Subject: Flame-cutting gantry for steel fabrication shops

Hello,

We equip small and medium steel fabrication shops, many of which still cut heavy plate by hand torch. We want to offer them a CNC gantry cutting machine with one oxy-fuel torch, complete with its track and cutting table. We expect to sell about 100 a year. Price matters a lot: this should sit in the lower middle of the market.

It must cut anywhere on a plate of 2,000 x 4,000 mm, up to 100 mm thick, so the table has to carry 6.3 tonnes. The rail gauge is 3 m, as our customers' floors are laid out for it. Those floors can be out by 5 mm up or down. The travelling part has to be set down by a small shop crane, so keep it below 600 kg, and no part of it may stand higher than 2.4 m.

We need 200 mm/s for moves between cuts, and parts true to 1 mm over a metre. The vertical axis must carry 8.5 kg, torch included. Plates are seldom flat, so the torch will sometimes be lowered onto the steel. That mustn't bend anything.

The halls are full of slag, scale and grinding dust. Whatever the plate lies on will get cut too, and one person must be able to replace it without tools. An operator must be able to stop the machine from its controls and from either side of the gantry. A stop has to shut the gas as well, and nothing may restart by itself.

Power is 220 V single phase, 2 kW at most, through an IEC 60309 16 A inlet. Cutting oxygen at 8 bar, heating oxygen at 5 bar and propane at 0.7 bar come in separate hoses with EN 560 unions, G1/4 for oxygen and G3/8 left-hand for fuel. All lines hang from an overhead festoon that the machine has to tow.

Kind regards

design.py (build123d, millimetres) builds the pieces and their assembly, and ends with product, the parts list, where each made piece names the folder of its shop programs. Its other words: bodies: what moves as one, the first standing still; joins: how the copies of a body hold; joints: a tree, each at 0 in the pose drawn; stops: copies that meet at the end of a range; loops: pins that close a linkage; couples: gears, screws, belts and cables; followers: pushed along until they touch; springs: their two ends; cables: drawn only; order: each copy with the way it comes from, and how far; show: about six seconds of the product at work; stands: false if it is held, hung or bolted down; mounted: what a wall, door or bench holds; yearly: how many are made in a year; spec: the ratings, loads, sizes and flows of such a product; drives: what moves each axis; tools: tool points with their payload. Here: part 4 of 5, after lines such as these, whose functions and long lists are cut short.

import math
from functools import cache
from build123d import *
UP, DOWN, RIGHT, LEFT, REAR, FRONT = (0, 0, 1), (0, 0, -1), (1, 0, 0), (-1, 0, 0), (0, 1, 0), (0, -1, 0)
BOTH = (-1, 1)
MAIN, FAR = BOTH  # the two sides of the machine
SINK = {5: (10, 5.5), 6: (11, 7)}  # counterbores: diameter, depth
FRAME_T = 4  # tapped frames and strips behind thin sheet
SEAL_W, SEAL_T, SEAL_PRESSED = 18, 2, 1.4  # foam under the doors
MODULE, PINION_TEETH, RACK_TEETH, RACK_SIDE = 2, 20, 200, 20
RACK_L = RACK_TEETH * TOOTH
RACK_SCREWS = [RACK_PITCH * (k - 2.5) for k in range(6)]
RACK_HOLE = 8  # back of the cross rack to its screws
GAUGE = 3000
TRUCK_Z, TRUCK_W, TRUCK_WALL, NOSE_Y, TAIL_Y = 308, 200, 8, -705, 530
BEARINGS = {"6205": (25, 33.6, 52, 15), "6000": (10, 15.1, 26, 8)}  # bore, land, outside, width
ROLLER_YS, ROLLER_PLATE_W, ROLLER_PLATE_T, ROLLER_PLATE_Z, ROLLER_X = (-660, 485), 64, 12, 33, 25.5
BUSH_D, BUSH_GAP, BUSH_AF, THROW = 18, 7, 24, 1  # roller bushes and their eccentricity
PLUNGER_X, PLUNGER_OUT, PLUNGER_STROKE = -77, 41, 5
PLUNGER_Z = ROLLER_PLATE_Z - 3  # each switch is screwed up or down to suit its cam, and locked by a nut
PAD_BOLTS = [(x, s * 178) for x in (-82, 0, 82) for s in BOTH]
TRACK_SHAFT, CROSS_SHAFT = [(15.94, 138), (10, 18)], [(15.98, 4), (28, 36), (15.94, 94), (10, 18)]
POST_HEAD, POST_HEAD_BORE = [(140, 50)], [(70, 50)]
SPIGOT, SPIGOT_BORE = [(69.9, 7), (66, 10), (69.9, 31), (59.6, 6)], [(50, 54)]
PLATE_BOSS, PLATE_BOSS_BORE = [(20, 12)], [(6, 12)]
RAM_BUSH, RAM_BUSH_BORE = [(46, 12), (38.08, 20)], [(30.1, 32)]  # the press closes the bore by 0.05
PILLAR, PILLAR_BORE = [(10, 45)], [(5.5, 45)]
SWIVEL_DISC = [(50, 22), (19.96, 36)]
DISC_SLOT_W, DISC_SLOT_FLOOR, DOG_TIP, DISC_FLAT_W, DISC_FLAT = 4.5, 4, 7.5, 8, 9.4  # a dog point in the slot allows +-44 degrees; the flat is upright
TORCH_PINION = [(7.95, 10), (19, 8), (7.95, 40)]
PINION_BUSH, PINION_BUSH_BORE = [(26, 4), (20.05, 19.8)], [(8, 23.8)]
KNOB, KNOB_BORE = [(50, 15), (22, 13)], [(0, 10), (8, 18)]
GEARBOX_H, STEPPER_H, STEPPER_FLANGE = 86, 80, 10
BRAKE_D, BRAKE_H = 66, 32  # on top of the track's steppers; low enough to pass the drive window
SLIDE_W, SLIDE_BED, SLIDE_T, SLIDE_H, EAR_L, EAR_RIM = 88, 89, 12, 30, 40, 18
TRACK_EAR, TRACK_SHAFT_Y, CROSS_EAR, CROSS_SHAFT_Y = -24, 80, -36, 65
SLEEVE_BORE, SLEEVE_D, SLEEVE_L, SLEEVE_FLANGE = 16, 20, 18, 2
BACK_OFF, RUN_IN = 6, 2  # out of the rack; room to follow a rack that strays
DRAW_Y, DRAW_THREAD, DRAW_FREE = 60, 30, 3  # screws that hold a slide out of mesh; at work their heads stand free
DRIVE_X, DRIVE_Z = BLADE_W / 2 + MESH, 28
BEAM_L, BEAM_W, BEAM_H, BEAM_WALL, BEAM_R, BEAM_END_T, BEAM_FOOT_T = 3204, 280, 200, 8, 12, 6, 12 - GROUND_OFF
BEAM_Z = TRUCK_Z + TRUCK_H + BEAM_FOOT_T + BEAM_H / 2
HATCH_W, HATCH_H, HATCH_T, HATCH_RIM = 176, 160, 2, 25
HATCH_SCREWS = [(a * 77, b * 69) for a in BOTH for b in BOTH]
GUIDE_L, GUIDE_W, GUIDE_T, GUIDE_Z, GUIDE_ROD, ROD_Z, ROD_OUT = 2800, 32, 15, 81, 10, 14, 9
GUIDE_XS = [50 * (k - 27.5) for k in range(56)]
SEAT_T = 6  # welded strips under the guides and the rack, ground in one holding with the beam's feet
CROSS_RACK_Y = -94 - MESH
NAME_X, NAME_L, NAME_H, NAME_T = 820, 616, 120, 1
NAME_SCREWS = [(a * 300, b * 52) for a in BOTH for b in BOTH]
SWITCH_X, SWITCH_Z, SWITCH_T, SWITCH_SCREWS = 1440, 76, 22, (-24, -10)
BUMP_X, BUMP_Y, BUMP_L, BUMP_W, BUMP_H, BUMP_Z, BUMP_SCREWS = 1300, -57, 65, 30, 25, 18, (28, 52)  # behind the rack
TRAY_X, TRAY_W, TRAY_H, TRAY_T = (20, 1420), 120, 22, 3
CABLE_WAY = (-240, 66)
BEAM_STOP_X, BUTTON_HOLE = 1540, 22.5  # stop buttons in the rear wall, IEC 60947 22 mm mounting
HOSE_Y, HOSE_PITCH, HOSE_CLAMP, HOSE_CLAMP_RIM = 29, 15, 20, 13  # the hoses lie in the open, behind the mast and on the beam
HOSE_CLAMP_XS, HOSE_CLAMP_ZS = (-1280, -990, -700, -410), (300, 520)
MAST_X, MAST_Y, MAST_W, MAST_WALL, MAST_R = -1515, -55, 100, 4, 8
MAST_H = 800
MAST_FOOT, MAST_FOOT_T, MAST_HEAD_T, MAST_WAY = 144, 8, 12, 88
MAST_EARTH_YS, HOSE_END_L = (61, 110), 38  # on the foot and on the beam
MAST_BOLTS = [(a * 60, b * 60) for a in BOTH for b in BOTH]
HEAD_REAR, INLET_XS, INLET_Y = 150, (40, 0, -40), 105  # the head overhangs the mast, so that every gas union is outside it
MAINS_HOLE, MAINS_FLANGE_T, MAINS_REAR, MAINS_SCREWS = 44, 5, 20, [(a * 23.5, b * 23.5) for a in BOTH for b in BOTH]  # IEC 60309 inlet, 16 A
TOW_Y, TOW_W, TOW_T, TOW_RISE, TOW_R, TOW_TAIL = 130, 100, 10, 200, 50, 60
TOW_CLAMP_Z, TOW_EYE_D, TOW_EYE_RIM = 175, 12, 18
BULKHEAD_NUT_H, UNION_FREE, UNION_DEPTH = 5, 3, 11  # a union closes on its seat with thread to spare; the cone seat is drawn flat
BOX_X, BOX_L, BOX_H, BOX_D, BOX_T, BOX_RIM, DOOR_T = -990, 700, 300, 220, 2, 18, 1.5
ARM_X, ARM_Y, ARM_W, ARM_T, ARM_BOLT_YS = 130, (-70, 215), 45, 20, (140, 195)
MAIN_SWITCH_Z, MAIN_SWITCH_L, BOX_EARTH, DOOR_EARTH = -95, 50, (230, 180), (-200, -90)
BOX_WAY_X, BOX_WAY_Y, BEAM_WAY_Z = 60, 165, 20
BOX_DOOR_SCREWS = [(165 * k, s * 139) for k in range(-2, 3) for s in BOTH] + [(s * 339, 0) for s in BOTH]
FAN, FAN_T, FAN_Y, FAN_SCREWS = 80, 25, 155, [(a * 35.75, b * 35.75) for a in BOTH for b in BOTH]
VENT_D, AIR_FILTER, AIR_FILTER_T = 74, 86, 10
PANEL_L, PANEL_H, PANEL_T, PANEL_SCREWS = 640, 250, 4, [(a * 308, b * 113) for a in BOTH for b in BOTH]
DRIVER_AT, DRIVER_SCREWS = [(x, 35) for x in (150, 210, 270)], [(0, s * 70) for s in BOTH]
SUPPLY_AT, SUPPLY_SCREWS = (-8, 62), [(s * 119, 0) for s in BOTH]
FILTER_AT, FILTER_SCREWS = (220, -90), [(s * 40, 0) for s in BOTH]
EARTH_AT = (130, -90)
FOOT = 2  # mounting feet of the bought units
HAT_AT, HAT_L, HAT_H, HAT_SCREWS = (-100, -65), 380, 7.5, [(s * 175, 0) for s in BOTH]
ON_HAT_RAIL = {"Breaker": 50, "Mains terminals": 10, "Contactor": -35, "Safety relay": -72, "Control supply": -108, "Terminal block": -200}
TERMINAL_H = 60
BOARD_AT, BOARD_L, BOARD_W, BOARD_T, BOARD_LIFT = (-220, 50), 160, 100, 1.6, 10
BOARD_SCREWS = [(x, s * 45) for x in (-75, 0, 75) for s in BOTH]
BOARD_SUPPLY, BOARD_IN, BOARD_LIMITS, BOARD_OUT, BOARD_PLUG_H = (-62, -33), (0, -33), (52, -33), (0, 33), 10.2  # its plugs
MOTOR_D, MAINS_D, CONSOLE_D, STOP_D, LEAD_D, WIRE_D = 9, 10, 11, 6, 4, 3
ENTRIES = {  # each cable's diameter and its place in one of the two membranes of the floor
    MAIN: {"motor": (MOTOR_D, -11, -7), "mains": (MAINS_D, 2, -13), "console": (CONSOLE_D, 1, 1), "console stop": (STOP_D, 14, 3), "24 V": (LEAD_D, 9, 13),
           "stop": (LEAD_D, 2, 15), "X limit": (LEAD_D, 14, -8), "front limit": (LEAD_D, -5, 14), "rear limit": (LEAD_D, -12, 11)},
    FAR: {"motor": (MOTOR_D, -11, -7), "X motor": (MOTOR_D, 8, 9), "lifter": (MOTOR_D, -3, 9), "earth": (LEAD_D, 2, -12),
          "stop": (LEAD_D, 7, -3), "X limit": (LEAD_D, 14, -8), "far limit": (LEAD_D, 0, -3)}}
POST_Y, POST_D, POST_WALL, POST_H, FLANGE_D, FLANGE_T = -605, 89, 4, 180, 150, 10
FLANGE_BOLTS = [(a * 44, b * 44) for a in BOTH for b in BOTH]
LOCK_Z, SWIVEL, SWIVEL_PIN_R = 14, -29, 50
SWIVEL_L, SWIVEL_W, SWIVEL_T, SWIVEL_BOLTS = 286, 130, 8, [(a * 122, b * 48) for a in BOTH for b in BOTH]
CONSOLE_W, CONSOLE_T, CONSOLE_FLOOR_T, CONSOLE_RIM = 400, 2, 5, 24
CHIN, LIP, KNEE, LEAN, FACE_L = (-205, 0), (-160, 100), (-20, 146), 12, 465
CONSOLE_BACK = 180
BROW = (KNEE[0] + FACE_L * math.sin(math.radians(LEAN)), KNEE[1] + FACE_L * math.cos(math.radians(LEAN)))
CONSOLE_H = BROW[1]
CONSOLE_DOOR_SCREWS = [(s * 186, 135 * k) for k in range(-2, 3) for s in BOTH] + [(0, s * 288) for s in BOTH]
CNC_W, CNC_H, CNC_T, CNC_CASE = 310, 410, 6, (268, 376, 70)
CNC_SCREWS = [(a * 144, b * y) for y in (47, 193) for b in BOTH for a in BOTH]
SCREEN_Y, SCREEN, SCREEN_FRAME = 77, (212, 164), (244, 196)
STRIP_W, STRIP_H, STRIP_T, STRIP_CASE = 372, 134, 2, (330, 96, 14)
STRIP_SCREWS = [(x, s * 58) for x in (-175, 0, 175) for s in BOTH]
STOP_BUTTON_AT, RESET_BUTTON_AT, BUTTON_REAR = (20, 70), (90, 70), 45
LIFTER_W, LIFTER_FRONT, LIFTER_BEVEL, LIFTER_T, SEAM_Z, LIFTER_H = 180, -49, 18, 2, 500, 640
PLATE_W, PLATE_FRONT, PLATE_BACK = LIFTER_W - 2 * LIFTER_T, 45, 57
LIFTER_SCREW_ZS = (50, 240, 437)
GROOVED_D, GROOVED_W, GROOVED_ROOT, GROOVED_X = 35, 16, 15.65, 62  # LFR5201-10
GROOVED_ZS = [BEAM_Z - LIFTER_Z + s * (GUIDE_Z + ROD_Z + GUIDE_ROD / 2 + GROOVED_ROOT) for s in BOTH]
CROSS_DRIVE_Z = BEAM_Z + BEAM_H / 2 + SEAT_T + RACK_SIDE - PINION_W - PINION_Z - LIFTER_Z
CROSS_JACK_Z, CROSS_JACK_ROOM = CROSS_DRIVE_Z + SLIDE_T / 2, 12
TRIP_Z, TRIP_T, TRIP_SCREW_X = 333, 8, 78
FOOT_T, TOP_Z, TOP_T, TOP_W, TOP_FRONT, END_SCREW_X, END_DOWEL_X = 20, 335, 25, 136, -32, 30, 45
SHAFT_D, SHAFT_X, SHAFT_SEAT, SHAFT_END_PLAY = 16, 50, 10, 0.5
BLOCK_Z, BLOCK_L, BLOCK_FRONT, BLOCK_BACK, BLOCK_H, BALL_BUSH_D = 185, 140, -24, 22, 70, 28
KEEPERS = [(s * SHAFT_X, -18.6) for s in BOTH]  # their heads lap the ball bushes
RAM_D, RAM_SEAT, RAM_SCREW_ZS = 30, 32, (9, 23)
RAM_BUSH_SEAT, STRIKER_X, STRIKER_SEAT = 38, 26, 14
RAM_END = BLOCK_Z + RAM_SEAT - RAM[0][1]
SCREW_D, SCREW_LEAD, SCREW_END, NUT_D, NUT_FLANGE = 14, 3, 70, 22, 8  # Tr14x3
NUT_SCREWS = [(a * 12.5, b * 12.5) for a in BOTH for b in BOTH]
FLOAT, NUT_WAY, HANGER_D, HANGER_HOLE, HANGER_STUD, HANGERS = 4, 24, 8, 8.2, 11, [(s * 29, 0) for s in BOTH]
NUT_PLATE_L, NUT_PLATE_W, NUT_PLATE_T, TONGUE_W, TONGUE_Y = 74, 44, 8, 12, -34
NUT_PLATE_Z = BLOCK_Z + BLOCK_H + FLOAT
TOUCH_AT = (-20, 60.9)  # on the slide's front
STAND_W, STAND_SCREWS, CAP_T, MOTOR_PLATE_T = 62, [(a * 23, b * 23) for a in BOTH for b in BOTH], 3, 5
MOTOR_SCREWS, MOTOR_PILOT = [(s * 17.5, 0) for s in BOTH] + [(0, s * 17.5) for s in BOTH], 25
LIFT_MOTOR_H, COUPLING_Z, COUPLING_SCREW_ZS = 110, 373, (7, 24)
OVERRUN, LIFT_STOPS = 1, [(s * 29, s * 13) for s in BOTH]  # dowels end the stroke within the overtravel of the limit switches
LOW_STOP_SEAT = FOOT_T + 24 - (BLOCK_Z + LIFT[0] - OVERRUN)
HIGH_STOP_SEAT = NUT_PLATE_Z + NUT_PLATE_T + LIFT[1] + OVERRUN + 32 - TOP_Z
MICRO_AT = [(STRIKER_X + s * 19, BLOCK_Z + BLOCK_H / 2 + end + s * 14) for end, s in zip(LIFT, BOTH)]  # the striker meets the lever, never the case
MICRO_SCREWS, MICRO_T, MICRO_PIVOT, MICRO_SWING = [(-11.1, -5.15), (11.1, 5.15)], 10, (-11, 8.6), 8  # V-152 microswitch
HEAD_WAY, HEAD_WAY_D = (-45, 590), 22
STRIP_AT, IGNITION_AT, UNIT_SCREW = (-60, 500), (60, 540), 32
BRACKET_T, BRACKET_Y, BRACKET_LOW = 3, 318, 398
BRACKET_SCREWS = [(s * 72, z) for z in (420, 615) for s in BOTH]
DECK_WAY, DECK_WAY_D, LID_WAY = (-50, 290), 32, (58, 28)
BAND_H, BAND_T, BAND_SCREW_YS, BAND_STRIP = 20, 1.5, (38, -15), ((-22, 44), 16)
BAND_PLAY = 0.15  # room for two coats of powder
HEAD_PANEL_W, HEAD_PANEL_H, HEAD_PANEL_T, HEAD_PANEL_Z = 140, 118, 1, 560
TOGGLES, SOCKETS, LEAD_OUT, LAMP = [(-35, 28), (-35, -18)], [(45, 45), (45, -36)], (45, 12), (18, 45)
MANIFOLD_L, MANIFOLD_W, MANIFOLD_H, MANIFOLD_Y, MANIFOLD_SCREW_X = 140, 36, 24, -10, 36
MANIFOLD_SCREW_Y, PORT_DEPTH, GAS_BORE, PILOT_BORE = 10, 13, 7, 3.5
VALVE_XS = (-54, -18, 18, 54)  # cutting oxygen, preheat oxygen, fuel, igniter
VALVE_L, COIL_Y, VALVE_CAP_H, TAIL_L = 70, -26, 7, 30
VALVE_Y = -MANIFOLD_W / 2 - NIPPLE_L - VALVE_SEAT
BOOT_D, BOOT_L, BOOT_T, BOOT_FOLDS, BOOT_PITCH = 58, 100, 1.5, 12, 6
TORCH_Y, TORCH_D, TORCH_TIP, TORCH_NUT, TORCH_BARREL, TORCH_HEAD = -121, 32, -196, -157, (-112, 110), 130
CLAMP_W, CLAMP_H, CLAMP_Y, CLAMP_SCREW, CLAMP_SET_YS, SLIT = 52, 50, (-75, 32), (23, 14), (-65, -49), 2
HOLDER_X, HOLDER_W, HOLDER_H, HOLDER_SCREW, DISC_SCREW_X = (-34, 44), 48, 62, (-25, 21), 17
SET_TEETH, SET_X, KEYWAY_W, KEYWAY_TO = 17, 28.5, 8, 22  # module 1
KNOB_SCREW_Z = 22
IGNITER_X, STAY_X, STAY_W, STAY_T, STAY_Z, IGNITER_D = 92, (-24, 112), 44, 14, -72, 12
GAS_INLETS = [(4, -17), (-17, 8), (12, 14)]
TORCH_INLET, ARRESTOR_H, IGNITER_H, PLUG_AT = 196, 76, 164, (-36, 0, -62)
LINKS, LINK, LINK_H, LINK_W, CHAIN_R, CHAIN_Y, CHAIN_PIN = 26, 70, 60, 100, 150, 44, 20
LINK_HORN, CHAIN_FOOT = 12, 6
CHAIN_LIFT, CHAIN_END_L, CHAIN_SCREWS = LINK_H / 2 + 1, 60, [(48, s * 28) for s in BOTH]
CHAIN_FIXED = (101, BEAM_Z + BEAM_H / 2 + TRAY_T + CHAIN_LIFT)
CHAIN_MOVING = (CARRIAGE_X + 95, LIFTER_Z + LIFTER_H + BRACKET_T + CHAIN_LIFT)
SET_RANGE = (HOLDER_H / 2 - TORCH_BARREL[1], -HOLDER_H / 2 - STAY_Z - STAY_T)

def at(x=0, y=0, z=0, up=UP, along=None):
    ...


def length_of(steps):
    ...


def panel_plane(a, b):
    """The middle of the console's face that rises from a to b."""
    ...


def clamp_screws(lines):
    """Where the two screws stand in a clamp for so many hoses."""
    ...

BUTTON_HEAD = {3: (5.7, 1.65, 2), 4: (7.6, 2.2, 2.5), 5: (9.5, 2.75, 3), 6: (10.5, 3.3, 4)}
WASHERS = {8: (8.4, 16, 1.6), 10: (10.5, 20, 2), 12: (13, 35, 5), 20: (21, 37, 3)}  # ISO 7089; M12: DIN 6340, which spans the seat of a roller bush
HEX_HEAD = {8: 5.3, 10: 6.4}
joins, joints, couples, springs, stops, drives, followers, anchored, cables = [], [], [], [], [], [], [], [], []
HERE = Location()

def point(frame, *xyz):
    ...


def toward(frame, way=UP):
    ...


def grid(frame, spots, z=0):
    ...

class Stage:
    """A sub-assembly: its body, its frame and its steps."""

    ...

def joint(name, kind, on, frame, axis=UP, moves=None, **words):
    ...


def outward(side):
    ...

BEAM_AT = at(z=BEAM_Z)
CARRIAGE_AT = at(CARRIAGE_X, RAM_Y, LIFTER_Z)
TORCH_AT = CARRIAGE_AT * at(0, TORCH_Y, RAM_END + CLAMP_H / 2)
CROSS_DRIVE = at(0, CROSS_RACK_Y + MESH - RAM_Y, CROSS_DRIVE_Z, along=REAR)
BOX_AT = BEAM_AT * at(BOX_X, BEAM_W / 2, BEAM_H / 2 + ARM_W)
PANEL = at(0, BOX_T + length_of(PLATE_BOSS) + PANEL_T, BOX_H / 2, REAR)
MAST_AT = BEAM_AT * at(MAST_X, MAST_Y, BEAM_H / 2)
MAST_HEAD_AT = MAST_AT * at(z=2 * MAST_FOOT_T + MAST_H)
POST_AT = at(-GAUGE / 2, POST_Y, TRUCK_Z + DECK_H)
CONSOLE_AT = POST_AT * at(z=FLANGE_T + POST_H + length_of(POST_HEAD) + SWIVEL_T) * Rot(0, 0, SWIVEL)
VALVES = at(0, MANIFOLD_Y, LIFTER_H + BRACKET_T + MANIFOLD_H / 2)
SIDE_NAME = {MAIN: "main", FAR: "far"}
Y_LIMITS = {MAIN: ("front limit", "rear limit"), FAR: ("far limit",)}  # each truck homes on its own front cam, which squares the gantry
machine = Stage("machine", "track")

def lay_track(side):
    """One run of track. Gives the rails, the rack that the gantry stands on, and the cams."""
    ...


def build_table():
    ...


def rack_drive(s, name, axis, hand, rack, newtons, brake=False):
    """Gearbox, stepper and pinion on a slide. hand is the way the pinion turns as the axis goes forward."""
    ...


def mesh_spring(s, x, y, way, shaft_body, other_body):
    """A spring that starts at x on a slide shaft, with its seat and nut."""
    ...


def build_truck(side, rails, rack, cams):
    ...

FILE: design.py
def build_beam():
    """Gives the rack under the carriage."""
    top, face = BEAM_H / 2, at(y=-BEAM_W / 2, up=FRONT)
    w = Stage("beam weldment", "gantry", BEAM_AT)  # MAG fillets
    tube = w.put("Beam")
    feet, ends = [at(k * GAUGE / 2, 0, -top - BEAM_FOOT_T) for k in BOTH], [at(k * BEAM_L / 2, up=(k, 0, 0)) for k in BOTH]
    w.put("Beam foot", feet, DOWN, weld=tube)
    w.put("Beam end", ends, weld=tube)
    # A fixture holds the seats straight and square to each other; their stitch welds bridge the tube's bow and its round corners
    w.put("Guide seat", [face * at(y=k * GUIDE_Z) for k in BOTH], weld=tube)
    w.put("Rack seat", [at(0, CROSS_RACK_Y + RACK_SIDE / 2, top)], weld=tube)
    w.put("Chain tray", [at(TRAY_X[0], CHAIN_Y, top)], weld=tube)
    w.put("Cabinet arm", [at(BOX_X + k * ARM_X, BEAM_W / 2, top + ARM_W / 2) for k in BOTH], weld=tube)
    s = Stage("beam", "gantry", BEAM_AT)
    s.take(w)
    s.put("Grommet 50x8", grid(HERE, [(MAST_X, MAST_Y), CABLE_WAY], top) + [at(k * GAUGE / 2, 0, -top, DOWN) for k in BOTH] + [at(BOX_X + k * BOX_WAY_X, BEAM_W / 2, BEAM_WAY_Z, REAR) for k in BOTH], snap=tube)
    s.put("Guide", [face * at(0, k * GUIDE_Z, SEAT_T) for k in BOTH])
    s.put("Cap screw M6x20", grid(face, [(x, k * GUIDE_Z) for k in BOTH for x in GUIDE_XS], SEAT_T + GUIDE_T - SINK[6][1]))
    spots = [at(k * RACK_L / 2, CROSS_RACK_Y, top + SEAT_T, along=REAR) for k in BOTH]
    racks = [s.put("Cross rack", [spot])[0] for spot in spots]
    s.put("Cap screw M6x25", [spot * at(RACK_HOLE, y, RACK_SIDE - SINK[6][1]) for spot in spots for y in RACK_SCREWS])
    s.put("Name plate", [face * at(NAME_X)])
    s.put("Button screw M4x8", grid(face * at(NAME_X), NAME_SCREWS, NAME_T))
    for k, switch in zip(BOTH, ("Left switch", "Right switch")):
        s.put(switch, [face * at(k * SWITCH_X, SWITCH_Z)])
        s.put("Cap screw M4x30", [face * at(k * (SWITCH_X + x), SWITCH_Z, SWITCH_T) for x in SWITCH_SCREWS])
        stop = at(k * BUMP_X, BUMP_Y, top) * outward(k)
        s.put("Buffer block", [stop])
        s.put("Cap screw M8x35", [stop * at(x, 0, BUMP_H) for x in BUMP_SCREWS])
        s.put("Buffer 20x15", [stop * at(z=BUMP_Z, up=LEFT)])
        button = at(k * BEAM_STOP_X, BEAM_W / 2, up=REAR)
        s.put("Stop button", [button])
        s.put("Button nut", [button * at(z=-BEAM_WALL, up=DOWN)], path=[(0, -120, 0), (k * 150, 0, 0)])
    s.put("Button screw M6x8", [at(BOX_X, BEAM_W / 2, BEAM_WAY_Z, REAR), at(MAST_X, MAST_Y + MAST_EARTH_YS[1], top)])  # earth
    s.put("Hatch", [end * at(z=BEAM_END_T) for end in ends])
    s.put("Cap screw M5x8", [spot for end in ends for spot in grid(end, HATCH_SCREWS, BEAM_END_T + HATCH_T)])
    machine.take(s)
    bolts = [spot for foot in feet for spot in grid(BEAM_AT * foot, PAD_BOLTS, BEAM_FOOT_T)]
    for k in BOTH:
        machine.put("Washer M10", [spot for spot in bolts if k * spot.position.Y > 0], path=[(0, 0, 30), (0, k * 200, 0)], body="gantry")
    machine.put("Cap screw M10x25", [spot * at(z=WASHERS[10][2]) for spot in bolts], travel=320, body="gantry")
    return racks[0]


def grooved_roller(s, name, x, z, way):
    spot = at(x, PLATE_BACK + BUSH_GAP, z, REAR)
    _, tyre = s.unit([("Roller core", None), ("Grooved roller", name)], spot, way)
    s.put("Roller bolt M12x55", [spot * at(z=GROOVED_W)])
    s.put("Washer M12", [at(x, PLATE_FRONT, z, FRONT)], path=[(0, -22, 0), (x, 0, 0)])
    s.put("Lock nut M12", [at(x, PLATE_FRONT - WASHERS[12][2], z, FRONT)], path=[(0, -19, 0), (x, 0, 0)])
    joint(name, "hinge", "carriage", s.frame * spot * at(z=GROOVED_W / 2))
    couples.append({"follows": name, "drive": "X", "between": [tyre, f"Guide-{GROOVED_ZS.index(z) + 1}"], "friction": True})


def microswitch(s, name, spot, striker):
    _, lever = s.unit([("Microswitch", None), ("Microswitch lever", name, at(*MICRO_PIVOT) * Rot(0, 0, MICRO_SWING))], spot)
    s.put("Cap screw M3x16", grid(spot, MICRO_SCREWS, MICRO_T))
    joint(name, "hinge", s.body, s.frame * spot * at(*MICRO_PIVOT, 0.7 * MICRO_T), DOWN, range=(0, MICRO_SWING))
    followers.append({"joint": name, "between": [lever, striker], "toward": -1})


def build_lifter():
    r = Stage("ram with slide", "ram", CARRIAGE_AT)
    slide = r.put("Lifter slide", [at(z=BLOCK_Z)])
    r.put("Ball bush", [at(k * SHAFT_X, 0, BLOCK_Z) for k in BOTH], DOWN, 90)
    r.put("Keeper screw", [at(x, y, BLOCK_Z + z, side) for z, side in ((0, DOWN), (BLOCK_H, UP)) for x, y in KEEPERS])
    striker = r.put("Dowel 8x32", [at(STRIKER_X, BLOCK_BACK - STRIKER_SEAT, BLOCK_Z + BLOCK_H / 2, REAR)], press=slide)
    r.put("Ram", [at(z=RAM_END)], DOWN)
    r.put("Cap screw M6x16", [at(0, BLOCK_FRONT, BLOCK_Z + z, FRONT) for z in RAM_SCREW_ZS])
    seat = NUT_PLATE_Z + NUT_PLATE_T
    plate = r.put("Nut plate", [at(z=NUT_PLATE_Z)], body="lead nut")
    hangers = r.put("Shoulder screw", grid(HERE, HANGERS, seat))
    nut, screw = r.unit([("Lead nut", "lead nut", at(z=seat)), ("Lead screw", "lead screw", at(z=SCREW_END))], HERE, travel=220)
    r.put("Cap screw M4x16", grid(HERE, NUT_SCREWS, seat + NUT_FLANGE), travel=160, body="lead nut")
    microswitch(r, "touch switch", at(TOUCH_AT[0], BLOCK_FRONT, BLOCK_Z + TOUCH_AT[1], FRONT), plate[0])
    stops.extend([{"joint": "float", "at": 0, "between": hangers[:1] + plate}, {"joint": "float", "at": FLOAT, "between": slide + plate}])
    s, deck = Stage("lifter", "carriage", CARRIAGE_AT), TOP_Z + TOP_T
    foot = s.put("Lifter foot")
    s.put("Ram bush", [at(z=-RAM_BUSH[0][1])], DOWN, press=foot)
    s.put("Dowel 8x24", grid(HERE, LIFT_STOPS, FOOT_T - LOW_STOP_SEAT), press=foot)
    s.put("Lifter shaft", [at(k * SHAFT_X, 0, FOOT_T - SHAFT_SEAT) for k in BOTH])
    s.take(r, travel=520)
    t = Stage("lifter top with its stops", "carriage", CARRIAGE_AT * at(z=TOP_Z))
    t.put("Dowel 8x32", [at(x, y, HIGH_STOP_SEAT, DOWN) for x, y in LIFT_STOPS], press=t.put("Lifter top"))
    s.take(t, travel=100)
    for k in (2, 1):
        s.unit([("Inner ring 6000", "lead screw"), ("Outer ring 6000", None)], at(z=deck - k * BEARINGS["6000"][3]))
    s.put("Shaft nut", [at(z=deck)], body="lead screw")
    s.put("Bearing cap", [at(z=deck)])
    s.put("Coupling", [at(z=COUPLING_Z)], body="lead screw")
    s.put("Motor pillar", grid(HERE, STAND_SCREWS, deck + CAP_T))
    stand = at(z=deck + CAP_T + length_of(PILLAR))
    m = Stage("lift motor on its plate", "carriage", CARRIAGE_AT * stand)
    m.put("Motor plate")
    motor = m.unit([("Lift motor", None), ("Lift motor shaft", "lead screw")], at(z=MOTOR_PLATE_T))
    m.put("Cap screw M4x12", grid(at(up=DOWN), MOTOR_SCREWS))
    s.take(m, travel=80)
    s.put("Cap screw M5x65", grid(stand, STAND_SCREWS, MOTOR_PLATE_T), travel=200)
    s.put("Set screw M4x6", [at(0, -10, COUPLING_Z + z, FRONT) for z in COUPLING_SCREW_ZS], body="lead screw")
    joint("lead screw", "hinge", "carriage", CARRIAGE_AT * at(z=deck - BEARINGS["6000"][3]))
    couples.append({"follows": "lead screw", "drive": "Z", "ratio": -360 / SCREW_LEAD, "between": [screw, nut], "unit": True})
    drives.append({"joint": "Z", "by": motor, "rated": 200, "peak": 400, "speed": 25, "brake": False})  # the screw locks itself
    return s, striker[0]


def cross_drive(rack):
    s, z = Stage("cross drive", "cross slide", CARRIAGE_AT * CROSS_DRIVE), SLIDE_H / 2
    slide = s.put("Cross slide")
    bushes = [s.put("Slide bush", [at(x, k * CROSS_SHAFT_Y, z, up) for k in BOTH], press=slide) for x, up in ((CROSS_EAR, LEFT), (CROSS_EAR + EAR_L, RIGHT))]
    joint(s.body, "slide", "carriage", s.frame * at(0, CROSS_SHAFT_Y, z), RIGHT, range=(0, BACK_OFF))
    rack_drive(s, "cross", "X", -1, rack, 500)
    return s, bushes


def build_carriage(rack):
    s, back, front = Stage("carriage", "carriage", CARRIAGE_AT), at(y=PLATE_BACK, up=REAR), at(y=PLATE_FRONT, up=FRONT)
    ends = (FOOT_T / 2, TOP_Z + TOP_T / 2)
    lifter, striker = build_lifter()
    plate = s.put("Carriage plate", [at(y=PLATE_BACK, up=FRONT)])
    s.put("Dowel 6x20", grid(front, [(k * END_DOWEL_X, z) for z in ends for k in BOTH], PLATE_FRONT - PLATE_BACK), press=plate)
    for bush, z in zip(("Eccentric bush", "Roller bush"), GROOVED_ZS):
        s.put(bush, [at(k * GROOVED_X, PLATE_BACK + BUSH_GAP, z, FRONT, (k, 0, 0)) for k in BOTH], REAR)
    for k in BOTH:
        grooved_roller(s, f"upper {SIDE_NAME[k]} roller", k * GROOVED_X, GROOVED_ZS[1], REAR)
    for k, spot, limit in zip(BOTH, MICRO_AT, ("lower limit", "upper limit")):
        microswitch(s, limit, front * at(*spot) * outward(-k), striker)
    for unit, (x, z) in (("Terminal strip", STRIP_AT), ("Ignition coil", IGNITION_AT)):
        s.put(unit, [front * at(x, z)])
        s.put("Button screw M4x8", [front * at(x, z + k * UNIT_SCREW, FOOT) for k in BOTH])
    shafts = [(k * CROSS_SHAFT_Y, CROSS_DRIVE_Z + SLIDE_H / 2) for k in BOTH]
    s.put("Cross shaft", grid(back, shafts, -CROSS_SHAFT[0][1]))
    s.put("Sunk screw M10x25", grid(front, shafts))
    s.take(lifter, FRONT, 120)
    s.put("Cap screw M8x25", grid(back, [(k * END_SCREW_X, z) for z in ends for k in BOTH]))
    # Seven turns out, this bolt's head pushes the cross drive out of mesh
    s.put("Hex nut M8", [back * at(y=CROSS_JACK_Z)])
    s.put("Hex bolt M8x45", [at(0, CROSS_DRIVE.position.Y - SLIDE_W / 2 - DRAW_FREE - HEX_HEAD[8], CROSS_JACK_Z, REAR)])
    s.put("Trip bar", [back * at(y=TRIP_Z)])
    s.put("Cap screw M4x16", [back * at(k * TRIP_SCREW_X, TRIP_Z, TRIP_T) for k in BOTH])
    machine.take(s, path=[(0, 0, 8), (0, -300, 0)])
    s = Stage("on the beam", "carriage", CARRIAGE_AT)
    for k in BOTH:
        grooved_roller(s, f"lower {SIDE_NAME[k]} roller", k * (GROOVED_X + THROW), GROOVED_ZS[0], DOWN)
    drive, bushes = cross_drive(rack)
    s.take(drive, path=[(0, 130, 0), (0, 0, 400)])
    d = Stage("cross springs", "carriage", drive.frame)
    seats = [mesh_spring(d, CROSS_EAR + EAR_L + SLEEVE_FLANGE, k * CROSS_SHAFT_Y, 1, "carriage", drive.body) for k in BOTH]
    stops.append({"joint": drive.body, "at": BACK_OFF, "between": [bushes[1][0], seats[0][0]]})
    machine.steps += s.steps + d.steps


def build_head():
    w = Stage("head weldment", "carriage", CARRIAGE_AT)  # TIG corner seams
    back = w.put("Bracket back", [at(0, PLATE_BACK, LIFTER_H, FRONT)])
    cheeks = w.put("Bracket cheek", [at(k * (LIFTER_W - BRACKET_T) / 2, PLATE_BACK, LIFTER_H, RIGHT) for k in BOTH], REAR, weld=back)
    deck = w.put("Bracket deck", [at(z=LIFTER_H)], weld=cheeks + back)
    skin = w.put("Head cover", [at(z=SEAM_Z)], FRONT, weld=cheeks)
    w.put("Band strip", [at(k * (PLATE_W - FRAME_T) / 2, 0, LIFTER_H - BAND_H / 2, RIGHT) for k in BOTH], UP, weld=skin)
    h, face = Stage("head", "carriage", CARRIAGE_AT), at(0, LIFTER_FRONT, HEAD_PANEL_Z, FRONT)
    h.take(w)
    h.put("Head panel", [face])
    for part, spots in (("Toggle switch", TOGGLES), ("Panel socket", SOCKETS), ("Pilot lamp", [LAMP]), ("Lead bush", [LEAD_OUT])):
        h.put(part, grid(face, spots, -LIFTER_T), path=[(0, 40, 0), (0, 0, 150)])
        h.put("Panel nut", grid(face, spots, HEAD_PANEL_T))
    h.put("Panel plug", grid(face, SOCKETS[:1], -LIFTER_T))
    h.put("Grommet 32x3", [at(*DECK_WAY, LIFTER_H + BRACKET_T)], snap=deck)
    c = Stage("cap weldment", "carriage", CARRIAGE_AT)  # TIG from outside, dressed flush
    lid = c.put("Cap lid", [at(z=LIFTER_H)])
    c.put("Cap band", [at(z=LIFTER_H - BAND_H)], DOWN, weld=lid)  # along its front only, so that its legs spring over the head cover
    c.put("Valve hood", [at(z=LIFTER_H + BRACKET_T)], weld=lid)
    v = Stage("valve block", "carriage", CARRIAGE_AT * VALVES)
    v.put("Manifold", [at(z=-MANIFOLD_H / 2)])  # degreased; its threads take a sealant fit for oxygen
    v.put("Blanking plug", [at(MANIFOLD_L / 2, up=RIGHT)])
    v.put("Hose tail", [at(x, MANIFOLD_W / 2, up=REAR) for x in VALVE_XS[:3]])
    v.put("Union nipple", [at(x, -MANIFOLD_W / 2, up=FRONT) for x in VALVE_XS])
    for x in VALVE_XS:
        v.unit([("Gas valve", None), ("Valve coil", None, at(0, COIL_Y, 11)), ("Union nut", None, at(up=REAR))], at(x, VALVE_Y), FRONT)
    cap = Stage("cap", "carriage", CARRIAGE_AT)
    cap.take(c)
    cap.take(v, path=[(0, 0, VALVE_CAP_H), (0, 200, 0)])
    cap.put("Cap screw M5x10", [at(k * MANIFOLD_SCREW_X, MANIFOLD_Y + MANIFOLD_SCREW_Y, LIFTER_H, DOWN) for k in BOTH])
    cap.put("Grommet 22x3", [at(*LID_WAY, LIFTER_H + BRACKET_T)], snap=lid)
    s = Stage("covers", "carriage", CARRIAGE_AT)
    s.take(h)
    s.put("Cap screw M5x12", [at(x, PLATE_BACK + BRACKET_T, z, REAR) for x, z in BRACKET_SCREWS])
    s.put("Grommet 22x3", [at(HEAD_WAY[0], PLATE_BACK + BRACKET_T, HEAD_WAY[1], REAR)], snap=back)
    s.take(cap)
    s.put("Lifter cover", way=FRONT, travel=150)
    for k in BOTH:
        s.put("Button screw M4x8", [at(k * (LIFTER_W / 2 + BAND_PLAY + BAND_T), y, LIFTER_H - BAND_H / 2, (k, 0, 0)) for y in BAND_SCREW_YS])
        s.put("Button screw M4x8", [at(k * LIFTER_W / 2, (PLATE_FRONT + PLATE_BACK) / 2, z, (k, 0, 0)) for z in LIFTER_SCREW_ZS])
    machine.steps += s.steps


def build_torch():
    side, (x, z) = HOLDER_W / 2, HOLDER_SCREW
    h = Stage("torch in its holder", "ram", TORCH_AT)
    holder = h.put("Torch holder")
    h.put("Swivel disc", [at(y=side, up=REAR)])
    h.put("Cap screw M5x25", [at(k * DISC_SCREW_X, side + SWIVEL_DISC[0][1] - SINK[5][1], up=REAR) for k in BOTH], travel=80)
    torch = h.put("Torch", travel=220, body="torch")
    pinion = h.put("Torch pinion", [at(SET_X, KEYWAY_W / 2 + TORCH_PINION[0][1], 0, FRONT, LEFT)], body="torch knob")
    h.put("Pinion bush", [at(SET_X, -side - PINION_BUSH[0][1], up=REAR)], FRONT, press=holder)
    knob = at(SET_X, -side - PINION_BUSH[0][1] - 0.2 - length_of(KNOB), 0, REAR, RIGHT)
    h.put("Torch knob", [knob], FRONT, body="torch knob")
    h.put("Set screw M4x6", [knob * at(TORCH_PINION[0][0] / 2 + 6, 0, KNOB_SCREW_Z, RIGHT)], body="torch knob")
    h.put("Cap screw M5x35", [at(x, SINK[5][1] - side, k * z, FRONT) for k in BOTH])
    h.put("Igniter stay", [at(z=STAY_Z)], DOWN, 120, body="torch")
    h.put("Igniter", [at(IGNITER_X, 0, STAY_Z)], RIGHT, 100, body="torch")
    h.put("Spark plug", [at(IGNITER_X, 0, STAY_Z) * at(*PLUG_AT)], path=[(0, 0, 10), (0, -80, 0)], body="torch")
    h.put("Set screw M6x6", [at(0, 0.02 - STAY_W / 2, STAY_Z + STAY_T / 2, FRONT)], body="torch")
    h.put("Set screw M6x16", [at(IGNITER_X, -STAY_W / 2, STAY_Z + STAY_T / 2, FRONT)], body="torch")
    h.put("Nozzle", [at(z=TORCH_NUT)], DOWN, body="torch")
    h.put("Arrestor", grid(HERE, GAS_INLETS[:2], TORCH_INLET), body="torch")
    h.put("Fuel arrestor", grid(HERE, GAS_INLETS[2:], TORCH_INLET), body="torch")
    s, middle = Stage("on the ram", "ram", CARRIAGE_AT), RAM_END + CLAMP_H / 2
    b = Stage("boot with its clip", "carriage", CARRIAGE_AT)
    boot = b.put("Boot", clamp=["Ram bush-1"])
    b.put("Boot clip", [at(z=-8)], clamp=boot)
    s.take(b, DOWN, 180)
    springs.append({"copy": boot[0], "from": ["carriage", point(CARRIAGE_AT)], "to": ["ram", point(CARRIAGE_AT, 0, 0, -BOOT_L)]})
    s.put("Ram clamp", [at(z=middle)], DOWN, clamp=["Ram-1"])
    s.put("Cap screw M6x40", [at(CLAMP_W / 2, CLAMP_SCREW[0], middle + k * CLAMP_SCREW[1], RIGHT) for k in BOTH])
    s.take(h, FRONT, 100)
    s.put("Set screw M6x10", [at(-DISC_FLAT - 10, CLAMP_SET_YS[0], middle, LEFT)])
    s.put("Dog screw", [at(-DOG_TIP - 12, CLAMP_SET_YS[1], middle, LEFT)])
    machine.steps += s.steps
    joint("torch setting", "slide", "ram", TORCH_AT, UP, "torch", range=SET_RANGE, holds_by=holder + torch)
    joint("torch knob", "hinge", "ram", TORCH_AT * at(SET_X), REAR)
    couples.append({"follows": "torch knob", "drive": "torch setting", "ratio": math.degrees(2 / SET_TEETH), "between": pinion + torch})


def hose_clamps(s, piece, lines, spots):
    s.put(piece, spots)
    s.put("Cap screw M5x25", [spot * at(x, 0, HOSE_CLAMP) for spot in spots for x in clamp_screws(lines)])


def build_mast():
    w = Stage("mast weldment", "gantry", MAST_AT)
    tube = w.put("Mast", [at(z=MAST_FOOT_T)], weld=w.put("Mast flange"))
    w.put("Mast flange", [at(z=MAST_FOOT_T + MAST_H)], weld=tube)
    h = Stage("mast head", "gantry", MAST_HEAD_AT)
    h.put("Tow arm", [at(0, TOW_Y, MAST_HEAD_T)], weld=h.put("Mast head"))  # MAG fillet
    for xs, (inlet, nut, end) in ((INLET_XS[:2], ("Gas inlet", "Bulkhead nut", "Hose end")), (INLET_XS[2:], ("Fuel inlet", "Fuel bulkhead nut", "Fuel hose end"))):
        h.put(inlet, [at(x, INLET_Y, MAST_HEAD_T) for x in xs], travel=260)
        h.put(nut, [at(x, INLET_Y, 0, DOWN) for x in xs])
        h.put(end, [at(x, INLET_Y, -BULKHEAD_NUT_H - UNION_FREE, DOWN) for x in xs])
    hose_clamps(h, "Tow clamp", 4, [at(0, TOW_Y - TOW_T / 2, MAST_HEAD_T + TOW_CLAMP_Z, FRONT)])
    h.put("Mains inlet", [at(z=MAST_HEAD_T)])
    h.put("Cap screw M4x12", grid(HERE, MAINS_SCREWS, MAST_HEAD_T + MAINS_FLANGE_T))
    s = Stage("mast", "gantry", MAST_AT)
    s.take(w)
    for x, y in MAST_BOLTS:
        s.put("Cap screw M8x16", [at(x, y, MAST_FOOT_T)], path=[(0, 0, 30), (0, y, 0)])
    s.put("Button screw M5x6", [at(0, MAST_EARTH_YS[0], MAST_FOOT_T)], path=[(0, 0, 30), (0, 100, 0)])  # earth
    hose_clamps(s, "Hose clamp", 3, [at(0, MAST_W / 2, MAST_FOOT_T + z, REAR) for z in HOSE_CLAMP_ZS] + [at(x - MAST_X, HOSE_Y - MAST_Y, along=REAR) for x in HOSE_CLAMP_XS])
    s.take(h)
    for x, y in MAST_BOLTS:
        s.put("Cap screw M8x16", [at(x, y, MAST_FOOT_T + MAST_H, DOWN)], path=[(0, 0, -30), (0, y, 0)])
    machine.steps += s.steps

def build_cabinet():
    w, rear = Stage("cabinet weldment", "gantry", BOX_AT), at(0, BOX_D, BOX_H / 2, REAR)
    shell = w.put("Cabinet shell")
    w.put("Plate boss", grid(PANEL, PANEL_SCREWS, -PANEL_T - length_of(PLATE_BOSS)), travel=240, weld=shell)
    w.put("Plate boss", [at(*BOX_EARTH, BOX_T)], REAR, 120, weld=shell)
    ends = [w.put(piece, [at(k * (BOX_L - BOX_T) / 2, 0, BOX_H / 2, RIGHT)], (k, 0, 0), weld=shell)[0] for k, piece in zip(BOTH, ("Switch end", "Cabinet end"))]
    w.put("Cabinet frame", [rear], weld=shell + ends)
    e = Stage("electrics", "gantry", BOX_AT * PANEL)
    e.put("Mounting plate")
    for unit, spots, screws, foot in (("Stepper driver", DRIVER_AT, DRIVER_SCREWS, FOOT), ("Drive supply", [SUPPLY_AT], SUPPLY_SCREWS, FOOT), ("Mains filter", [FILTER_AT], FILTER_SCREWS, FOOT), ("Hat rail", [HAT_AT], HAT_SCREWS, 1)):
        e.put(unit, grid(HERE, spots), travel=130)
        e.put("Button screw M4x6", [screw for spot in spots for screw in grid(at(*spot), screws, foot)], travel=130)
    for unit, x in ON_HAT_RAIL.items():
        e.put(unit, [at(x, HAT_AT[1], HAT_H)], travel=130, snap=["Hat rail-1"])  # by its own spring clip
    e.put("Board pillar", grid(at(*BOARD_AT), BOARD_SCREWS), travel=130)
    e.put("Relay board", [at(*BOARD_AT, BOARD_LIFT)], travel=130)
    e.put("Button screw M3x6", grid(at(*BOARD_AT), BOARD_SCREWS, BOARD_LIFT + BOARD_T), travel=130)
    e.put("Button screw M4x6", [at(*EARTH_AT)], travel=130)  # earth
    # The main switch and the air intake are at the outboard end, beside the aisle; the fan keeps the cabinet under pressure
    s, (vent, outlet) = Stage("cabinet", "gantry", BOX_AT), (at(k * BOX_L / 2, FAN_Y, BOX_H / 2, (k, 0, 0)) for k in BOTH)
    s.take(w)
    s.put("Cap screw M6x12", [at(k * ARM_X, y, BOX_T) for k in BOTH for y in ARM_BOLT_YS], path=[(0, 0, 50), (0, 150, 0)])
    for k, entry in zip(BOTH, ("Main cable entry", "Far cable entry")):
        s.put(entry, [at(k * BOX_WAY_X, BOX_WAY_Y, up=DOWN)], snap=shell)
    s.put("Button screw M6x8", [at(*BOX_EARTH, BOX_T + length_of(PLATE_BOSS))], path=[(0, 0, 30), (0, 150, 0)])  # earth
    s.take(e, REAR)
    s.put("Cap screw M6x12", grid(PANEL, PANEL_SCREWS), travel=240)
    s.put("Fan", [vent * at(z=-BOX_T - FAN_T)], path=[(22, 0, 0), (0, 150, 0)])
    s.put("Air filter", [vent, outlet])
    s.put("Button screw M4x20", grid(vent, FAN_SCREWS, AIR_FILTER_T) + grid(outlet, FAN_SCREWS, AIR_FILTER_T))
    s.put("Lock nut M4", grid(outlet * at(z=-BOX_T, up=DOWN), FAN_SCREWS), path=[(-30, 0, 0), (0, 150, 0)])
    s.put("Main switch", [vent * at(0, MAIN_SWITCH_Z, -BOX_T)], path=[(60, 0, 0), (0, 150, 0)])
    s.put("Button nut", [vent * at(0, MAIN_SWITCH_Z)])
    d = Stage("cabinet door", "gantry", BOX_AT * rear * at(z=SEAL_PRESSED))
    leaf = d.put("Cabinet door")
    d.put("Plate boss", [at(*DOOR_EARTH, up=DOWN)], weld=leaf)
    d.put("Cabinet seal", way=DOWN, glue=leaf)
    d.put("Button screw M6x8", [at(*DOOR_EARTH, -length_of(PLATE_BOSS), DOWN)])  # earth
    s.take(d, REAR)
    s.put("Button screw M4x8", grid(rear, BOX_DOOR_SCREWS, SEAL_PRESSED + DOOR_T))
    machine.steps += s.steps


def build_console():
    head_z = FLANGE_T + POST_H
    w = Stage("post weldment", "gantry", POST_AT)
    tube = w.put("Post", [at(z=FLANGE_T)], weld=w.put("Post flange"))
    head = w.put("Post head", [at(z=head_z)], weld=tube)
    t = Stage("swivel weldment", "console", CONSOLE_AT)
    plate = t.put("Swivel plate")
    spigot = t.put("Spigot", [at(z=-SWIVEL_T - length_of(SPIGOT[:3]))], DOWN, weld=plate)
    b, rear = Stage("console weldment", "console", CONSOLE_AT), at(0, CONSOLE_BACK, (CONSOLE_H - CONSOLE_T) / 2, REAR)
    front = b.put("Console front")
    face, ledge = Location(panel_plane(KNEE, BROW)), Location(panel_plane(LIP, KNEE))
    b.put("Controller frame", [face * at(z=-CONSOLE_T)], REAR, 250, weld=front)
    b.put("Strip frame", [ledge * at(z=-CONSOLE_T)], DOWN, 200, weld=front)
    sides = [b.put(piece, [at(k * (CONSOLE_W - CONSOLE_T) / 2, up=RIGHT)], (k, 0, 0), weld=front)[0] for k, piece in zip(BOTH, ("Button side", "Console side"))]
    b.put("Console floor", way=DOWN, weld=sides)
    b.put("Console frame", [rear], weld=sides + front)
    c = Stage("console", "console", CONSOLE_AT)
    c.take(b)
    c.take(t, DOWN)
    c.put("Cap screw M10x30", grid(at(z=-SWIVEL_T, up=DOWN), SWIVEL_BOLTS), travel=80)
    c.put("Lock nut M10", grid(HERE, SWIVEL_BOLTS, CONSOLE_FLOOR_T), path=[(0, 0, 40), (0, 300, 0)])
    c.put("Switch strip", [ledge])
    c.put("Button screw M4x8", grid(ledge, STRIP_SCREWS, STRIP_T), path=[toward(ledge, (0, 0, 20)), (0, -220, 0)])
    c.unit([("Controller", None), ("Key mat", None), ("Screen frame", None, at(0, SCREEN_Y, 2)), ("Screen", None, at(0, SCREEN_Y, 2))], face, travel=400)
    c.put("Button screw M4x10", grid(face, CNC_SCREWS, CNC_T - 2))
    for piece, spot in (("Stop button", STOP_BUTTON_AT), ("Reset button", RESET_BUTTON_AT)):
        button = at(-CONSOLE_W / 2, *spot, LEFT)
        c.put(piece, [button])
        c.put("Button nut", [button * at(z=-CONSOLE_T, up=DOWN)], path=[(60, 0, 0), (0, 220, 0)])
    d = Stage("console door", "console", CONSOLE_AT * rear * at(z=SEAL_PRESSED))
    d.put("Console seal", way=DOWN, glue=d.put("Console door"))
    c.take(d, REAR)
    c.put("Button screw M4x8", grid(rear, CONSOLE_DOOR_SCREWS, SEAL_PRESSED + DOOR_T))
    s = Stage("post", "gantry", POST_AT)
    s.take(w)
    for x, y in FLANGE_BOLTS:
        for piece, z in (("Washer M8", FLANGE_T), ("Cap screw M8x25", FLANGE_T + WASHERS[8][2])):
            s.put(piece, [at(x, y, z)], path=[(0, 0, 40), (4 * x, 0, 0)])
    pin = s.put("Dowel 8x24", [at(SWIVEL_PIN_R, 0, head_z + length_of(POST_HEAD) - 18)], press=head)
    s.take(c)
    knob = s.put("Star knob", [at(0, -SPIGOT[1][0] / 2, head_z + LOCK_Z, FRONT)])
    machine.steps += s.steps
    ends = (-90 - SWIVEL, -SWIVEL)
    joint("console swivel", "hinge", "gantry", POST_AT * at(z=head_z + 2 * LOCK_Z), UP, "console", range=ends, holds_by=knob + spigot)
    stops.extend({"joint": "console swivel", "at": end, "between": plate + pin} for end in ends)


def solve(f, low, high):
    """Where the rising function f is zero."""
    for _ in range(30):
        middle = (low + high) / 2
        low, high = (middle, high) if f(middle) < 0 else (low, middle)
    return middle


def chain_pivots(slopes):
    pivots = [CHAIN_FIXED]
    for slope in slopes:
        pivots.append((pivots[-1][0] + LINK * math.cos(math.radians(slope)), pivots[-1][1] + LINK * math.sin(math.radians(slope))))
    return pivots


@cache
def chain_slopes(travel):
    """Each link's slope with the carriage so far along: flat in the tray, round the bend, and in a slight sag to the carriage."""
    kink = math.degrees(2 * math.asin(LINK / 2 / CHAIN_R))
    slopes = lambda lying, sag: [min(max(kink * (k - lying), 0), 180 - sag * (LINKS - k)) for k in range(LINKS)]
    lying = lambda sag: solve(lambda n: chain_pivots(slopes(n, sag))[-1][0] - CHAIN_MOVING[0] - travel, -1, LINKS)
    most = min(60 / (LINKS - lying(0) - 180 / kink + 1), 180 / LINKS)
    sag = solve(lambda s: chain_pivots(slopes(lying(s), s))[-1][1] - CHAIN_MOVING[1], 0, most)
    return slopes(lying(sag), sag)


def chain_kinks(travel):
    slopes = chain_slopes(travel)
    return [b - a for a, b in zip([0] + slopes, slopes)]


def lay_chain():
    slopes, kinks = chain_slopes(0), chain_kinks(0)
    fixed, moving = (at(x, CHAIN_Y, z) for x, z in (CHAIN_FIXED, CHAIN_MOVING))
    s, before = Stage("drag chain", "gantry"), "gantry"
    s.put("Chain anchor", [fixed])
    pins = lambda spot, body: s.put("Chain pin", [spot * at(y=k * LINK_W / 2, up=(0, k, 0)) for k in BOTH], body=body)
    for k, ((x, z), slope, kink) in enumerate(zip(chain_pivots(slopes), slopes, kinks)):
        link, spot = f"chain {k + 1}", at(x, CHAIN_Y, z) * Rot(0, -slope, 0)
        s.put("Chain link", [spot], tuple(toward(spot, RIGHT)), LINK, body=link)
        pins(spot, link)
        joint(link, "hinge", before, spot, FRONT, range=(-1.5 * bool(k) - kink, 30.5 - kink), limp=True)
        before = link
    s.put("Chain tow", [moving], LEFT, LINK, body="carriage")
    pins(moving, "carriage")
    machine.take(s)
    for spot, body in ((fixed, "gantry"), (moving, "carriage")):
        machine.put("Cap screw M6x16", [spot * at(-x, y, CHAIN_FOOT - CHAIN_LIFT) for x, y in CHAIN_SCREWS], body=body)
    machine.put("Lock nut M6", [moving * at(-x, y, -CHAIN_LIFT - BRACKET_T, DOWN) for x, y in CHAIN_SCREWS], path=[(0, 0, -20), (0, 150, 0)], body="carriage")


runs = {side: lay_track(side) for side in BOTH}
build_table()
for side in BOTH:
    build_truck(side, *runs[side])
build_carriage(build_beam())
build_head()
build_torch()
lay_chain()
build_mast()
build_cabinet()
build_console()


# ---------------------------------------------------------------- cables and hoses
# Rails   220 V, 10 A: inlet > 3 x 2.5 mm2 > mains terminals > main switch > breaker with 30 mA trip > filter > control supply, and > contactor > drive supply
#         48 V, 12.5 A: drive supply > three stepper drivers (4.2 A a phase, 7.2 A peak; 3 A each from the rail)
#         24 V, 6.5 A: control supply > controller 1.3 A (2 x 0.75 mm2), fan 0.1 A, safety relay 0.1 A, contactor coil 0.2 A, and > contactor > relay board 2.9 A (fuse 4 A) and two brakes 0.8 A
# Earth   inlet > the mains cable's third core > mains terminals > filter and supplies, and a screw each on mounting plate, cabinet, door and beam; beam > mast
# Motors  main and far Y stepper: drivers 3 and 2, each with its own step line, 7 x 1 mm2 through the beam, two cores of which feed its brake from the terminal block; X stepper: driver 1, 4 x 1 mm2 in the chain
#         lift motor: relays K5 and K6 behind a 1.1 A resettable fuse, lifter cable 14 x 0.5 mm2 in the chain; no encoders, and the lead screw locks itself
# Valves  three gas valves: relays K1 to K3; pilot valve and ignition coil: relay K4; all by the lifter cable
# Inputs  three Y and two X limits: 2 x 0.5 mm2 to the terminal block; lift limits and toggles: lifter cable; the touch switch is in series with the lower limit
#         step, direction, limits, stop and relay signals: console cable 25 x 0.3 mm2
#         the terminal block's 48 ways: relay board 14, step and direction 7, limits 5, toggles 2, stop loops 4, reset and stop signal 2, 24 V and 0 V 10, brakes 4
# Stop    three stop buttons, on the console and at both ends of the beam, lie in series in both channels of the safety relay, 4 x 0.34 mm2 (7 x 0.5 to the console)
#         it drops the contactor, which cuts the steppers and the lift motor and lets the track's brakes and all gas valves shut, and opens the controller's stop input, which ends the
#         program and clears its outputs. After a stop or a power cut it stays off until the reset button is pressed and let go; gas and motion then wait for START

SHEATH, OXYGEN, FUEL, EARTH = "black rubber", "#1f6fd6 plastic", "#b3261e plastic", "#9ab523 plastic"
PANEL_AT, CNC_AT = BOX_AT * PANEL, CONSOLE_AT * Location(panel_plane(KNEE, BROW))
DUCT_Z = TRUCK_Z + 245


def laid(body, radius, corners, frame=HERE):
    """Points, each with its direction, along a line whose corners are rounded."""
    spots = [Vector(point(frame, *corner)) for corner in corners]
    ways = [(b - a).normalized() for a, b in zip(spots, spots[1:])]
    marks = [(spots[0], ways[0])]
    for spot, a, b in zip(spots[1:], ways, ways[1:]):
        back = radius * math.tan(math.radians(a.get_angle(b) / 2))
        marks += [(spot - a * back, a), (spot + b * back, b)]
    marks.append((spots[-1], ways[-1]))
    marks = [mark for mark, before in zip(marks, [None] + marks) if not before or (mark[0] - before[0]).dot(mark[1]) > 0.5]
    return [[body, *([round(v, 3) for v in vector] for vector in mark)] for mark in marks]


def cable(d, through, finish=SHEATH):
    cables.append({"d": d, "finish": finish, "through": through})


def wire(d, body, corners, frame=HERE, finish=SHEATH):
    cable(d, laid(body, 3.3 * d, corners, frame), finish)


def through_chain(y):
    pivots = chain_pivots(chain_slopes(0))
    return [[f"chain {k + 1}", [(a[0] + b[0]) / 2, y, (a[1] + b[1]) / 2], [(b[0] - a[0]) / LINK, 0, (b[1] - a[1]) / LINK]] for k, (a, b) in enumerate(zip(pivots, pivots[1:]))]


def into_chain(x, y, z):
    """From the beam's hollow up to the chain's fixed end."""
    return [(x, y, z), (x, y, CHAIN_FIXED[1]), (CHAIN_FIXED[0] - LINK / 2, y, CHAIN_FIXED[1])]


def out_of_chain(y):
    return [(CHAIN_MOVING[0] - LINK / 2, y, CHAIN_MOVING[1])]


def on_rail(unit, x, y, z):
    return ON_HAT_RAIL[unit] + x, HAT_AT[1] + y, HAT_H + z


def terminal(way, row=-1):
    return on_rail("Terminal block", 14 * way, 12 * row, TERMINAL_H)


def mains_terminal(x, row):
    return on_rail("Mains terminals", x, 12 * row, TERMINAL_H)


def safety_terminal(x, y):
    return on_rail("Safety relay", x, y, 92)


def on_driver(k, y):
    return DRIVER_AT[k][0] - 14, DRIVER_AT[k][1] + y, 109


def from_cabinet(start, side, name, lane):
    """From a terminal, out through the cabinet's floor and into the beam as far as the lane. Gives the corners and their last height."""
    _, dx, dy = ENTRIES[side][name]
    (x0, y0, z0), (x, y, floor) = point(PANEL_AT, *start), point(BOX_AT, side * BOX_WAY_X + dx, BOX_WAY_Y + dy, 0)
    z = BEAM_Z + BEAM_WAY_Z - dy
    return [(x0, y0, z0), (x0, y, z0), (x, y, floor + 50), (x, y, z), (x, lane, z)], z


def wire_cabinet():
    supply = lambda y: (SUPPLY_AT[0] + 98, SUPPLY_AT[1] + y, 28)
    board = lambda x, y: (BOARD_AT[0] + x, BOARD_AT[1] + y, BOARD_LIFT + BOARD_T + BOARD_PLUG_H)
    links = [(on_rail("Breaker", 0, -32, 52), (FILTER_AT[0] - 20, FILTER_AT[1], 38)),
             ((FILTER_AT[0] + 20, FILTER_AT[1] + 10, 38), on_rail("Contactor", 10, -30, 67)),
             ((FILTER_AT[0] + 20, FILTER_AT[1] - 10, 38), on_rail("Control supply", 0, -50, 92)),
             (on_rail("Contactor", 10, 30, 67), supply(-40)), (on_rail("Contactor", -12, 30, 67), safety_terminal(6, -30)), (safety_terminal(-6, 30), terminal(2, 1)),
             (on_rail("Control supply", 0, 50, 92), terminal(3, 1)), (terminal(-2, 1), board(*BOARD_IN)), (terminal(-3, 1), board(*BOARD_OUT)),
             (terminal(-3), on_rail("Contactor", 0, -30, 67)), (on_rail("Contactor", 0, 30, 67), board(*BOARD_SUPPLY)), (terminal(2), board(*BOARD_LIMITS))]
    for k in range(3):
        links += [(supply(10 + 14 * k), on_driver(k, -16)), (terminal(k - 1, 1), on_driver(k, 36))]
    for k, (a, b) in enumerate(links):
        level = 126 + k % 3 * 5
        wire(LEAD_D, "gantry", [a, (*a[:2], level), (*b[:2], level), b], PANEL_AT)
    earth, fan = mains_terminal(-10, 1), on_rail("Control supply", -12, 50, 92)
    wire(LEAD_D, "gantry", [earth, (*earth[:2], 116), (*EARTH_AT, 116), (*EARTH_AT, BUTTON_HEAD[4][1])], PANEL_AT, EARTH)
    head, start = BUTTON_HEAD[6][1], [point(PANEL, *earth), point(PANEL, *earth[:2], 140)]
    stud, (door_x, _, door_z) = length_of(PLATE_BOSS) + head, point(PANEL, *DOOR_EARTH)
    wire(LEAD_D, "gantry", start + [(BOX_EARTH[0] - 30, 170, 70), (*BOX_EARTH, 45), (*BOX_EARTH, BOX_T + stud)], BOX_AT, EARTH)
    wire(LEAD_D, "gantry", start + [(110, 182, 220), (door_x, 182, 220), (door_x, 182, door_z), (door_x, BOX_D + SEAL_PRESSED - stud, door_z)], BOX_AT, EARTH)  # slack to lift the door off
    corners, _ = from_cabinet(earth, FAR, "earth", BEAM_W / 2 + 110)
    wire(LEAD_D, "gantry", corners + [point(BEAM_AT, BOX_X, BEAM_W / 2 + out, BEAM_WAY_Z) for out in (30, head)], finish=EARTH)
    foot, beam = MAST_EARTH_YS
    wire(LEAD_D, "gantry", [(0, foot, MAST_FOOT_T + BUTTON_HEAD[5][1]), (0, foot, 25), (0, beam, 25), (0, beam, head)], MAST_AT, EARTH)
    wire(WIRE_D, "gantry", [fan, (*fan[:2], 138), (290, -39, 138), (BOX_L / 2 - BOX_T - FAN_T, -39, 138)], PANEL_AT)


def wire_gantry():
    plug = TRUCK_Z + DRIVE_Z + SLIDE_T + GEARBOX_H + STEPPER_H + BRAKE_H + 14
    for side, driver in ((MAIN, 2), (FAR, 1)):
        corners, z = from_cabinet(on_driver(driver, -42), side, "motor", 0)
        x, motor = side * (GAUGE / 2 + 12), side * (GAUGE / 2 + DRIVE_X)
        wire(MOTOR_D, "gantry", corners + [(x, 0, z), (x, 0, plug + 200), (motor, 0, plug + 70), (motor, 0, plug)])
        corners, z = from_cabinet(terminal(-2), side, "X limit", -100)
        x, high = side * SWITCH_X, BEAM_Z + SWITCH_Z
        wire(LEAD_D, "gantry", corners + [(x, -100, high), (x, -BEAM_W / 2, high)])
        corners, z = from_cabinet(terminal(4, side), side, "stop", 60)
        x = side * BEAM_STOP_X
        wire(LEAD_D, "gantry", corners + [(x, 60, BEAM_Z), (x, BEAM_W / 2 - BUTTON_REAR, BEAM_Z)])
        for limit, y, lane in zip(Y_LIMITS[side], ROLLER_YS, (5, 11)):
            corners, z = from_cabinet(terminal(-1), side, limit, lane)
            x, switch, low = side * (GAUGE / 2 - 12), side * (GAUGE / 2 + PLUNGER_X), TRUCK_Z + PLUNGER_Z + 30
            wire(LEAD_D, "gantry", corners + [(x, lane, z), (x, lane, low + 100), (switch, y, low + 100), (switch, y, low)])
    for end, up in ((mains_terminal(10, 1), 12), (on_rail("Breaker", 0, 32, 52), -12)):
        pole = lambda out: point(BOX_AT, BOX_T + MAIN_SWITCH_L + out - BOX_L / 2, FAN_Y, BOX_H / 2 + MAIN_SWITCH_Z + up)
        wire(STOP_D, "gantry", [pole(0), pole(100), point(PANEL_AT, *end[:2], 120), point(PANEL_AT, *end)])
    corners, z = from_cabinet(mains_terminal(-8, -1), MAIN, "mains", MAST_Y)
    wire(MAINS_D, "gantry", corners + [(MAST_X, MAST_Y, z), point(MAST_HEAD_AT, 0, 0, MAST_HEAD_T - MAINS_REAR)])
    back = -CNC_CASE[2] - 12
    to_plug = lambda x: [point(CNC_AT, x, -142, back - 55), point(CNC_AT, x, -142, back)]
    to_button = lambda y, z: [point(CONSOLE_AT, BUTTON_REAR - CONSOLE_W / 2 + out, y, z) for out in (40, 0)]
    to_stop = to_button(*STOP_BUTTON_AT)
    for name, start, x, y, end in (("console", terminal(1), 1, -10, to_plug(0)), ("console stop", safety_terminal(-6, -30), 12, -8, to_stop), ("24 V", on_rail("Control supply", 12, 50, 92), -10, -14, to_plug(-60))):
        corners, z = from_cabinet(start, MAIN, name, y)
        d, x, floor = ENTRIES[MAIN][name][0], x - GAUGE / 2, CONSOLE_AT.position.Z
        up_post = laid("gantry", 3.3 * d, corners + [(x, y, z), (x, y, DUCT_Z), (x, POST_Y, DUCT_Z), (x, POST_Y, floor - 160)])
        rise = [(x, POST_Y, floor - 20), (x, POST_Y, floor + 50)] + [point(CONSOLE_AT, 0, 125, 110)] * (end != to_stop)
        cable(d, up_post + laid("console", 3.3 * d, rise + end))
    wire(LEAD_D, "console", to_button(STOP_BUTTON_AT[0] + 6, STOP_BUTTON_AT[1])[::-1] + to_button(*RESET_BUTTON_AT))
    ledge = CONSOLE_AT * Location(panel_plane(LIP, KNEE))
    wire(LEAD_D, "console", [point(ledge, 60, 0, -STRIP_CASE[2] - down) for down in (0, 30)] + [point(CONSOLE_AT, 60, 125, 90)] + to_plug(60))
